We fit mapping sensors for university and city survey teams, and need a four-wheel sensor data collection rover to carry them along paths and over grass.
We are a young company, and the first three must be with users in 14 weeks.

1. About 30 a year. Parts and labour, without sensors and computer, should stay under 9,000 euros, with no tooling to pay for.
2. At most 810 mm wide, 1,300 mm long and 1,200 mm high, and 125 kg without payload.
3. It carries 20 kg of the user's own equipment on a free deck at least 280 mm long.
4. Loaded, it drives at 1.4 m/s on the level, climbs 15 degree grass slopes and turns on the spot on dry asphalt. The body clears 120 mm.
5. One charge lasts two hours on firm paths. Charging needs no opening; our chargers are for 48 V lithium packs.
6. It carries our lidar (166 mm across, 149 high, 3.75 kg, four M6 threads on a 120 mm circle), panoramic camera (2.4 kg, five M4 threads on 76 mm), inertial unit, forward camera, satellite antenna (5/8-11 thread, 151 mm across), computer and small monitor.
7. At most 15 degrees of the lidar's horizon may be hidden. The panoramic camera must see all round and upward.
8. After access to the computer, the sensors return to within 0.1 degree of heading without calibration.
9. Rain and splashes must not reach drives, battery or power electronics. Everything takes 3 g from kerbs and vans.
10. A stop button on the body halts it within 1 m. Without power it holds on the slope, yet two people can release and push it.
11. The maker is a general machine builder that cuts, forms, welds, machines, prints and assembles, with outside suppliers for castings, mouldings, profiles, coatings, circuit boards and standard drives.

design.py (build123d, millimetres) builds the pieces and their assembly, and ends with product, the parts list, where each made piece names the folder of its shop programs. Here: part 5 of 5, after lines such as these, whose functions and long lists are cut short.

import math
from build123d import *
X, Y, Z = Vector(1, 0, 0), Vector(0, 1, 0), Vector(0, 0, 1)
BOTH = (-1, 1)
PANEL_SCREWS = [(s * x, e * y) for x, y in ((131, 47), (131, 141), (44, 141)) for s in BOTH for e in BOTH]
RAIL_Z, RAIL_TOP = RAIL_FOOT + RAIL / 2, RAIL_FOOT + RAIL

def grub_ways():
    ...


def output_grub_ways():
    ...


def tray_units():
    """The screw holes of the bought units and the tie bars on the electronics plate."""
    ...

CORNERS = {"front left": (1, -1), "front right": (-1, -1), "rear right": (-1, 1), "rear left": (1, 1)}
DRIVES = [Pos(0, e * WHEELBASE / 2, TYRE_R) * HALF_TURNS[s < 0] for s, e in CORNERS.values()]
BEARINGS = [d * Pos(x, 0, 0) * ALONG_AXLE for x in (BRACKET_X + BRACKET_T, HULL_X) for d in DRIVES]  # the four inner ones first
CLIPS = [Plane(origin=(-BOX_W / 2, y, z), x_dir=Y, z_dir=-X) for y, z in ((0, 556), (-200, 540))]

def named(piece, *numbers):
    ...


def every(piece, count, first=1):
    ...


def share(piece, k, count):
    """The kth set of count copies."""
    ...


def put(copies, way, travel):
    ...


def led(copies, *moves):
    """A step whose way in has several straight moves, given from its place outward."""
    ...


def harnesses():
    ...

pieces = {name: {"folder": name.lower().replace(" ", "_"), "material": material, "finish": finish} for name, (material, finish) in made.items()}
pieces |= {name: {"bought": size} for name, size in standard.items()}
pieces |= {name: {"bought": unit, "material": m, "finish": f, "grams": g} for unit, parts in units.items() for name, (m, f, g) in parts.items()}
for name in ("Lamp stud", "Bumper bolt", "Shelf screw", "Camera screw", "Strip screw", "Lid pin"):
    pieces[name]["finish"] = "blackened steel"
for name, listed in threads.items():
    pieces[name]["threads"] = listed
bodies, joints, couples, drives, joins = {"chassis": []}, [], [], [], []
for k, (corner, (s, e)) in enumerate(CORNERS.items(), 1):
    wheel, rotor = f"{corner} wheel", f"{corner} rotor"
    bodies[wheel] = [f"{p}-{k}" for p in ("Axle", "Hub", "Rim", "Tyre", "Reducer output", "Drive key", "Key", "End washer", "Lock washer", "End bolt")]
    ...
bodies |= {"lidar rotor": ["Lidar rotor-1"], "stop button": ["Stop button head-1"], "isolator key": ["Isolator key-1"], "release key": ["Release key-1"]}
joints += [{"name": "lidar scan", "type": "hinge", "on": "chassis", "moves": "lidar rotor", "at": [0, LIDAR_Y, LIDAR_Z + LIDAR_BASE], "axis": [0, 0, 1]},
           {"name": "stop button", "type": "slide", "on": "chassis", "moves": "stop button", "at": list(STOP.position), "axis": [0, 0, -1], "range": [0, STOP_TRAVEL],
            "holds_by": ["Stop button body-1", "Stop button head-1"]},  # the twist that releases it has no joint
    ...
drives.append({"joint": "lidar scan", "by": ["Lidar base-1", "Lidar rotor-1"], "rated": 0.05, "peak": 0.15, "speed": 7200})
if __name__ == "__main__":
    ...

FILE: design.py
    def join(how, copies, hosts):
        """Each copy to its host; one name is the host of all."""
        joins.extend([c, h, how] for c, h in zip(copies, [hosts] * len(copies) if isinstance(hosts, str) else hosts))

    # Screws and studs without a lock nut or lock washer go in with threadlocker, and the outer bearings on flange sealant; neither is listed as a join
    # MIG welds in steel, unbroken along the hull's seams and round the doublers; the box's corners are TIG welded, and the pedestal's back is spot welded
    join("weld", every("Side wall", 2) + every("Cross member", 2) + every("Drive bracket", 4) + every("End shelf", 2) + every("Bumper rib", 2) + ["Battery tray-1"], "Belly-1")
    join("weld", every("Drive bracket", 4) + every("Torque pin", 4), named("Cross member", 1, 1, 2, 2) + every("Drive bracket", 4))
    for rib in ("End shelf", "Bumper rib"):
        join("weld", 2 * named(rib, 1, 1, 2, 2), every("Backing plate", 4) + 2 * every("Side wall", 2))
    join("weld", every("Doubler", 4) + named("Cross member", 1, 1, 2, 2), named("Side wall", 1, 2, 2, 1, 1, 2, 1, 2))
    join("weld", named("Bumper bow", 1, 3) + named("Middle upright", 1, 1, 2, 2) + every("Bolted upright", 4), named("Bumper bow", 2, 4) + 2 * every("Bumper bow", 4))
    join("weld", every("Bumper stay", 4), every("Bolted upright", 4))
    for host in ("Bumper stay", "Bolted upright"):
        join("weld", every("Stay gusset", 8), named(host, 1, 1, 2, 2, 3, 3, 4, 4))
    join("weld", every("Box side", 2), "Box shell-1")
    join("weld", every("Pedestal side", 2), "Pedestal back-1")
    join("press", every("Hull nut", 10), named("Cross member", 1, 1, 2, 2) + named("End shelf", 1, 1, 2, 2) + every("Cross member", 2))
    join("press", every("Lamp stud", 4), "Belly-1")
    join("crimp", every("Rivet nut", 16), 8 * ["Side wall-1"] + 8 * ["Side wall-2"])
    join("press", every("Unit nut", len(tray_units())) + every("Standoff", 10), "Electronics plate-1")
    join("press", every("Standoff", 4, 11) + every("Floor nut", 2), "Box shell-1")
    join("press", every("Cover nut", len(PANEL_SCREWS)) + every("Cover stud", 4), "Cover-1")
    join("press", every("Box nut", 4), named("Box side", 1, 1, 2, 2))
    join("press", every("Lid nut", 4) + every("Lid pin", 2), "Box lid-1")
    join("press", every("Post pin", 4), "Mast post-1")
    join("press", every("Pedestal nut", 8), 2 * named("Pedestal side", 1, 1, 2, 2))
    join("press", every("Axle seal", 4), every("Seal carrier", 4))
    join("glue", every("Seal carrier", 4), every("Bearing housing", 4, 5))  # retaining compound, which also seals
    join("press", ["Supply plug-1", "USB plug-1", "VGA plug-1", "Camera plug-1"], 3 * ["Monitor-1"] + ["Panoramic camera-1"])
    # Adhesive backing, foam tape or contact adhesive
    join("glue", every("Lamp gasket", 2) + ["Strap pad-1", "Notch grommet-1"], named("Belly", 1, 1) + ["Battery strap-1", "Box lid-1"])
    join("glue", every("Lamp lens", 2) + ["Monitor glass-1"], every("Lamp", 2) + ["Monitor-1"])
    join("glue", every("Deck gasket", 2) + every("Nose gasket", 2), every("Side wall", 2) + named("Belly", 1, 1))
    join("glue", every("Corner seal", 4), named("Side wall", 1, 2, 2, 1))
    join("glue", ["Battery pad-1", "Radio window-1", "Panel gasket-1", "Aerial-1"], ["Battery tray-1", "Cover-1", "Cover-1", "Antenna shelf-1"])
    join("glue", ["Interface box-1", "Front duct-1"], ["Cross rail-1", "Deck rail-2"])
    join("glue", every("Lid duct", 3), "Box lid-1")
    join("glue", every("Cable clip", len(CLIPS)), "Box side-2")

    def group(name, *steps):
        return {"group": name, "steps": [{"put": s} if isinstance(s, list) else s for s in steps]}

    def bearing(n):
        return [f"Bearing {part}-{n}" for part in ("housing", "outer ring", "inner ring")]

    def clinched(sheet, nuts, way, travel):
        """The nuts are pressed in from below while the sheet still fits the press."""
        return [group(sheet.lower(), [sheet], put(nuts, -Z, 10)), put(f"@{sheet.lower()}", way, travel)]

    lift = Z * 300
    outward = {k: (X * s, Y * e) for k, (s, e) in enumerate(CORNERS.values(), 1)}
    order = [
        {"put": ["Belly-1"]}, put(every("Lamp stud", 4), -Y, 20), put("Battery tray-1", Z, 300),
        *[step for k in (1, 2) for step in clinched(f"Cross member-{k}", share("Hull nut", k, 2) + [f"Hull nut-{k + 8}"], Z, 300)],
    ]
    for k, (out, _) in outward.items():
        order += [group(f"bracket {k}", [f"Drive bracket-{k}"], put(f"Torque pin-{k}", -out, 15)), put(f"@bracket {k}", out, 100)]
    for k, way in ((1, Y), (2, -Y)):
        order += [group(f"end frame {k}", [f"End shelf-{k}"], put(share("Hull nut", k + 2, 2), -Z, 10), put(share("Backing plate", k, 2), Z, 20), put(f"Bumper rib-{k}", Z, 20)),
                  led(f"@end frame {k}", way * 100, lift)]
    order += [
        *[group(f"side {k}", [f"Side wall-{k}"], put(named("Doubler", k, 5 - k), way, 20)) for k, way in ((1, -X), (2, X))],
        put("@side 1", X, 60), put("@side 2", -X, 60), put(every("Rivet nut", 16), Z, 20),
        put(named("Neck seal", 2, 3), Y, 10), put("Neck seal-4", -Y, 70), led(["Isolator-1", "Isolator key-1"], Y * -110, X * 50, lift), put("Panel nut-1", Y, 50),
        put(["Charge socket-1", "Charge cap-1"], Y, 30), put(["Release switch-1", "Release key-1"], Y, 40), put(["Whip-1", "Breather-1"], Y, 20),
        put(["Panel nut-2", "Panel nut-3", "Whip nut-1", "Breather nut-1"], -Y, 70),
    ]
    for k, way in ((1, -Y), (2, Y)):
        side = Z.cross(way)
        order += [
            group(f"bumper {k}", [f"Bumper bow-{2 * k - 1}"], put(f"Bolted upright-{2 * k - 1}", -side, 110), put(f"Middle upright-{k}", -side, 30), put(f"Bolted upright-{2 * k}", -side, 30),
                  put(f"Bumper bow-{2 * k}", -side, 120), put(share("Bumper stay", k, 2), -way, 20), put(share("Stay gusset", k, 4), side, 20)),
            group(f"coated bumper {k}", [f"@bumper {k}"], put(share("Stay O-ring", k, 2), -way, 10), put(share("Bolt seal", k, 2), way, 20)),
            put(f"@coated bumper {k}", way, 40), put(share("Bumper bolt", k, 2), way, 90), led(share("Bumper nut", k, 2), way * -70, lift),
        ]
    order += [put(every("Lamp gasket", 2) + every("Gasket spacer", 4), Y, 70)]
    order += [led([f"Lamp-{k}", f"Lamp lens-{k}"], Y * 70, X * -50 * s, lift) for k, s in enumerate(BOTH, 1)] + [led(every("Lamp nut", 4), Y * 70, lift)]
    # Two self-aligning bearings alone locate each axle; the outer one centres the seal, and the reducer rides on the axle
    for k, (out, _) in outward.items():
        order += [
            group(f"outer bearing {k}", [f"Seal carrier-{k}"], put(f"Axle seal-{k}", -out, 15), put(bearing(k + 4), out, 15)),
            put(f"@outer bearing {k}", out, 30), put(share("Bearing bolt", k + 4, 2), out, 45), led(share("Bearing nut", k + 4, 2), out * -45, lift),
            led(bearing(k), Z * 100, out * -30, lift), led(share("Bearing bolt", k, 2), out * -45, lift), led(share("Bearing nut", k, 2), out * 20, Z * 80, out * -40, lift),
        ]
    for k, (out, ahead) in outward.items():
        order += [
            group(f"drive {k}", [f"Torque arm-{k}"], put(f"Torque bush-{k}", out, 20),
                  put([f"Reducer {part}-{k}" for part in ("housing", "output", "pinion")], -out, 20), put(share("Reducer screw", k, 4), out, 30),
                  put([f"Motor {part}-{k}" for part in ("stator", "rotor", "brake", "encoder")], -ahead, 40), put(share("Motor screw", k, 4), -ahead, 140)),
            led(f"@drive {k}", out * -16, lift), group(f"axle {k}", [f"Axle-{k}"], put([f"Drive key-{k}", f"Key-{k}"], Z, 15)), put(f"@axle {k}", out, 230),
        ]
        order += [put(screw, Plane(DRIVES[k - 1]).y_dir * way.Y + Z * way.Z, 15) for screw, way in zip(share("Output grub screw", k, 2), output_grub_ways())]
        ways = [Plane(BEARINGS[k - 1]).x_dir * way.X + Z * way.Y for way in grub_ways()]
        order += [led(screw, way * 10, Z * 80, out * -40, lift) for screw, way in zip(share("Bearing grub screw", k, 2), ways)]
        order += [put(screw, way, 10) for screw, way in zip(share("Bearing grub screw", k + 4, 2), ways)]
    order += [
        group("electronics", ["Electronics plate-1"], put(every("Unit nut", len(tray_units())) + every("Standoff", 10), -Z, 20), put(every("Plate grommet", 4), Z, 15),
              put(every("Motor driver", 2) + every("Tie bar", 2) + ["Converter 24 V-1", "Converter 19 V-1", "Converter 12 V-1", "Main fuse-1", "Contactor-1", "Radio receiver-1", "Standby battery-1"], Z, 30),
              put(every("Unit screw", len(tray_units())), Z, 70), put(["Fuse board-1", "Controller board-1"], Z, 60), put(every("Board screw", 10), Z, 30)),
        put("@electronics", Z, 200), put(every("Plate screw", 8), Z, 30), put("Battery pad-1", Z, 300), put("Battery-1", Z, 300),
        group("strap", ["Battery strap-1"], put("Strap pad-1", -Z, 90)), put("@strap", Z, 170), put(every("Plate screw", 2, 9), Z, 30),
    ]
    for k, (out, _) in outward.items():
        order += [
            group(f"hub {k}", [f"Hub-{k}"], put(share("Wheel stud", k, 4), -out, 45)), put(f"@hub {k}", out, 70),
            put(f"End washer-{k}", out, 20), put(f"Lock washer-{k}", out, 20), put(f"End bolt-{k}", out, 30), put([f"Rim-{k}", f"Tyre-{k}"], out, 130), put(share("Wheel nut", k, 4), out, 80),
        ]

    def rail_frame(k, out):
        """One side's rails, joined by five hidden connectors, with the nuts slid into their slots."""
        connector, screw = share("Corner connector", k, 5), share("Connector screw", k, 10)
        stubs = [step for n, stub in zip((3, 4), share("Stub rail", k, 2))
                 for step in (put(connector[n], -Y, 240), put(screw[2 * n], -out, 12), put(stub, -out, 30), put(screw[2 * n + 1], -Y, 8))]
        return group(
            f"rails {k}", [f"Cross rail-{k}"], put(connector[0], -out, 50), put(connector[1], out, 60), put([screw[0], screw[2]], Y, 12), put(f"Deck rail-{k}", Y, 30), put(screw[1], -out, 8), put(screw[3], out, 8),
            put(connector[2], -out, 30), put(screw[5], -Y, 8), put(f"Antenna rail-{k}", -Y, 220), put(screw[4], out, 12), *stubs,
            put(f"Slot nut-{k}", Y, 600), put(f"Slot nut-{k + 2}", Y, 360), put(f"Slot nut-{k + 4}", Y, 25), put(f"Slot nut-{k + 6}", -Y, 70), put(f"Slot nut-{k + 8}", -Y, 25),
            put(share("Slot nut", k + 5, 2), -out, 70))

    order += [
        put(named("Corner seal", 1, 4), -X, 60), put(named("Corner seal", 2, 3), X, 60), put(every("Deck gasket", 2) + every("Nose gasket", 2), Z, 20),
        group("cover", ["Cover-1"], put(every("Cover nut", len(PANEL_SCREWS)) + every("Cover stud", 4), -Z, 20), put(["Radio window-1", "Deck gland-1", "Panel gasket-1", "Neck seal-1"], Z, 20),
              put(["Stop button body-1", "Stop button head-1"], Z, 30), put(["Stop button nut-1", "Gland nut-1"], -Z, 20), put("Stop button contacts-1", -Z, 20)),
        put("@cover", Z, 80), rail_frame(1, -X), rail_frame(2, X), put("Deck plate-1", Z, 60), put("@rails 1", Z, 60), put("@rails 2", Z, 60),
        put(every("Stud nut", 4) + every("Deck washer", 2), Z, 20), put(every("Deck screw", 2) + every("Rear deck screw", 6), Z, 50),
        group("antenna shelf", ["Antenna shelf-1"], put("Antenna stud-1", -Z, 70), put("Antenna nut-1", Z, 70), put("Antenna nut-2", Z, 40)),
        led("@antenna shelf", Z * -5, Y * -100), put(every("Rail washer", 4), -Z, 20), put(every("Rail screw", 4), -Z, 20),
        put(["Navigator-1", "Navigator foot-1", "Navigator bezel-1"], Z, 30), put(every("Navigator screw", 4), Z, 45), put(["Antenna base-1", "Radome-1", "Antenna patches-1"], Z, 30),
        put("Antenna plug-1", -Z, 10), put("Aerial-1", -Y, 50), put("Interface box-1", Z, 30), put(["Front duct-1", "Front duct cap-1"], Z, 40),
        group("box", ["Box shell-1"], put(every("Standoff", 4, 11) + every("Floor nut", 2), -Z, 20),
              *clinched("Box side-1", share("Box nut", 1, 2), X, 40), *clinched("Box side-2", share("Box nut", 2, 2), -X, 40), put("Square grommet-1", -Y, 15),
              put("Front screw-1", -Y, 20), put("Front nut-1", Y, 30), put("Wall grommet-2", Z, 15), put(every("Cable clip", len(CLIPS)), -X, 15),
              put(every("Fan screw", 4), Y, 35), put("Fan-1", -Y, 30), put("Fan guard-1", -Y, 15), put(every("Fan nut", 4), -Y, 15),
              led(every("Monitor screw", 4), Y * 70, lift), put(every("Monitor spacer", 4), -Y, 40), put(["Monitor-1", "Monitor glass-1"], -Y, 20),
              put(every("Buffer", 4), Z, 30), put(every("Buffer screw", 4), -Z, 15)),
        put("@box", Z, 60), put(every("Rail washer", 6, 5), Z, 20), put(every("Box screw", 6), Z, 20), put(["Computer-1", "Network switch-1", "Supply board-1"], Z, 150),
        put(every("Buffer screw", 4, 5) + every("Floor screw", 2) + every("Board screw", 4, 11), Z, 160), put(["Supply plug-1", "USB plug-1", "VGA plug-1"], Z, 20),
        put("Side cable entry-1", X, 15), put("Side cable entry-2", -X, 15), put("Rear cable entry-1", Y, 15),
        group("post", ["Mast post-1"], put(every("Post pin", 2), -Z, 15), put(every("Post pin", 2, 3), Z, 15)),
        group("lidar", ["Lidar plate-1"], put([f"Lidar {part}-1" for part in ("base", "window", "cap", "rotor")], Z, 20),
              put("Post backing-1", -Z, 20), put(every("Lidar screw", 4), -Z, 30), put("@post", Z, 30), put(every("Post screw", 2), -Z, 40)),
        group("sensor shelf", ["Sensor shelf-1"], put("IMU-1", Z, 20), put(["Forward camera-1", "Forward lens-1"], Z, 20), put(every("Sensor screw", 5), -Z, 40)),
        *[group(f"pedestal side {k}", [f"Pedestal side-{k}"], put(share("Pedestal nut", k, 2), Z, 10), put(share("Pedestal nut", k + 2, 2), -Z, 10)) for k in (1, 2)],
        group("pedestal", ["Pedestal back-1"], put("@pedestal side 1", X, 30), put("@pedestal side 2", -X, 30), put("Wall grommet-1", Y, 15)),
        group("lid", ["Box lid-1"], put(every("Lid nut", 4) + every("Lid pin", 2), -Z, 10), put("Notch grommet-1", -X, 25), put("@pedestal", Z, 20), put(every("Pedestal screw", 4), -Z, 20), put("@sensor shelf", Z, 130), put(every("Shelf screw", 4), Z, 20),
              *[put([f"Lid duct-{k}", f"Lid duct cap-{k}"], Z, 40) for k in (1, 2, 3)]),
        put("@lid", Z, 60), put(every("Lid screw", 4), Z, 20), put("@lidar", Z, 30), put(every("Pedestal screw", 4, 5), Z, 20),
        put("Platform plate-1", Z, 40), put(every("Sunk screw", 2), Z, 35), put(every("Platform cross rail", 2), Z, 20), put(every("Platform strip", 2), Z, 20), put(every("Strip screw", 4), Z, 45),
        put(every("Platform side rail", 2), Z, 20),
        group("panorama", ["Camera plate-1"], put(["Panoramic camera-1"] + every("Lens bezel", 6) + every("Lens glass", 6) + every("Bezel screw", 24), Z, 20), put(every("Camera screw", 5), -Z, 20), put("Camera plug-1", -Z, 25)),
        put("@panorama", Z, 40), put(every("Platform screw", 4), Z, 70),
        put(every("Gasket spacer", len(PANEL_SCREWS), 5), Z, 10), put("Rear panel-1", Z, 50), put(every("Panel screw", len(PANEL_SCREWS)), Z, 20),
    ]

    wheels = [f"{corner} wheel" for corner in CORNERS]
    product = {
        "name": "Four-wheel sensor data collection rover",
        "yearly": 30,
        "pieces": pieces, "bodies": bodies, "joins": joins, "joints": joints, "couples": couples, "drives": drives, "order": order,
        "harnesses": harnesses(),
        "rolls": {"along": [0, -1, 0], "wheels": [[wheel, f"Tyre-{k}"] for k, wheel in enumerate(wheels, 1)]},
        "tools": [{"on": "Deck rail-2", "at": [0, 200, RAIL_TOP], "payload_kg": 20}],
        "carries": [{"on": every("Deck rail", 2), "newtons": 200}],
        "show": [{"move": {"roll": 900, "lidar scan": 1440}, "seconds": 3}, {"move": {"roll": 0, "lidar scan": 2880}, "seconds": 3}],
        "spec": {"grams": 100000, "volts": 48},
    }
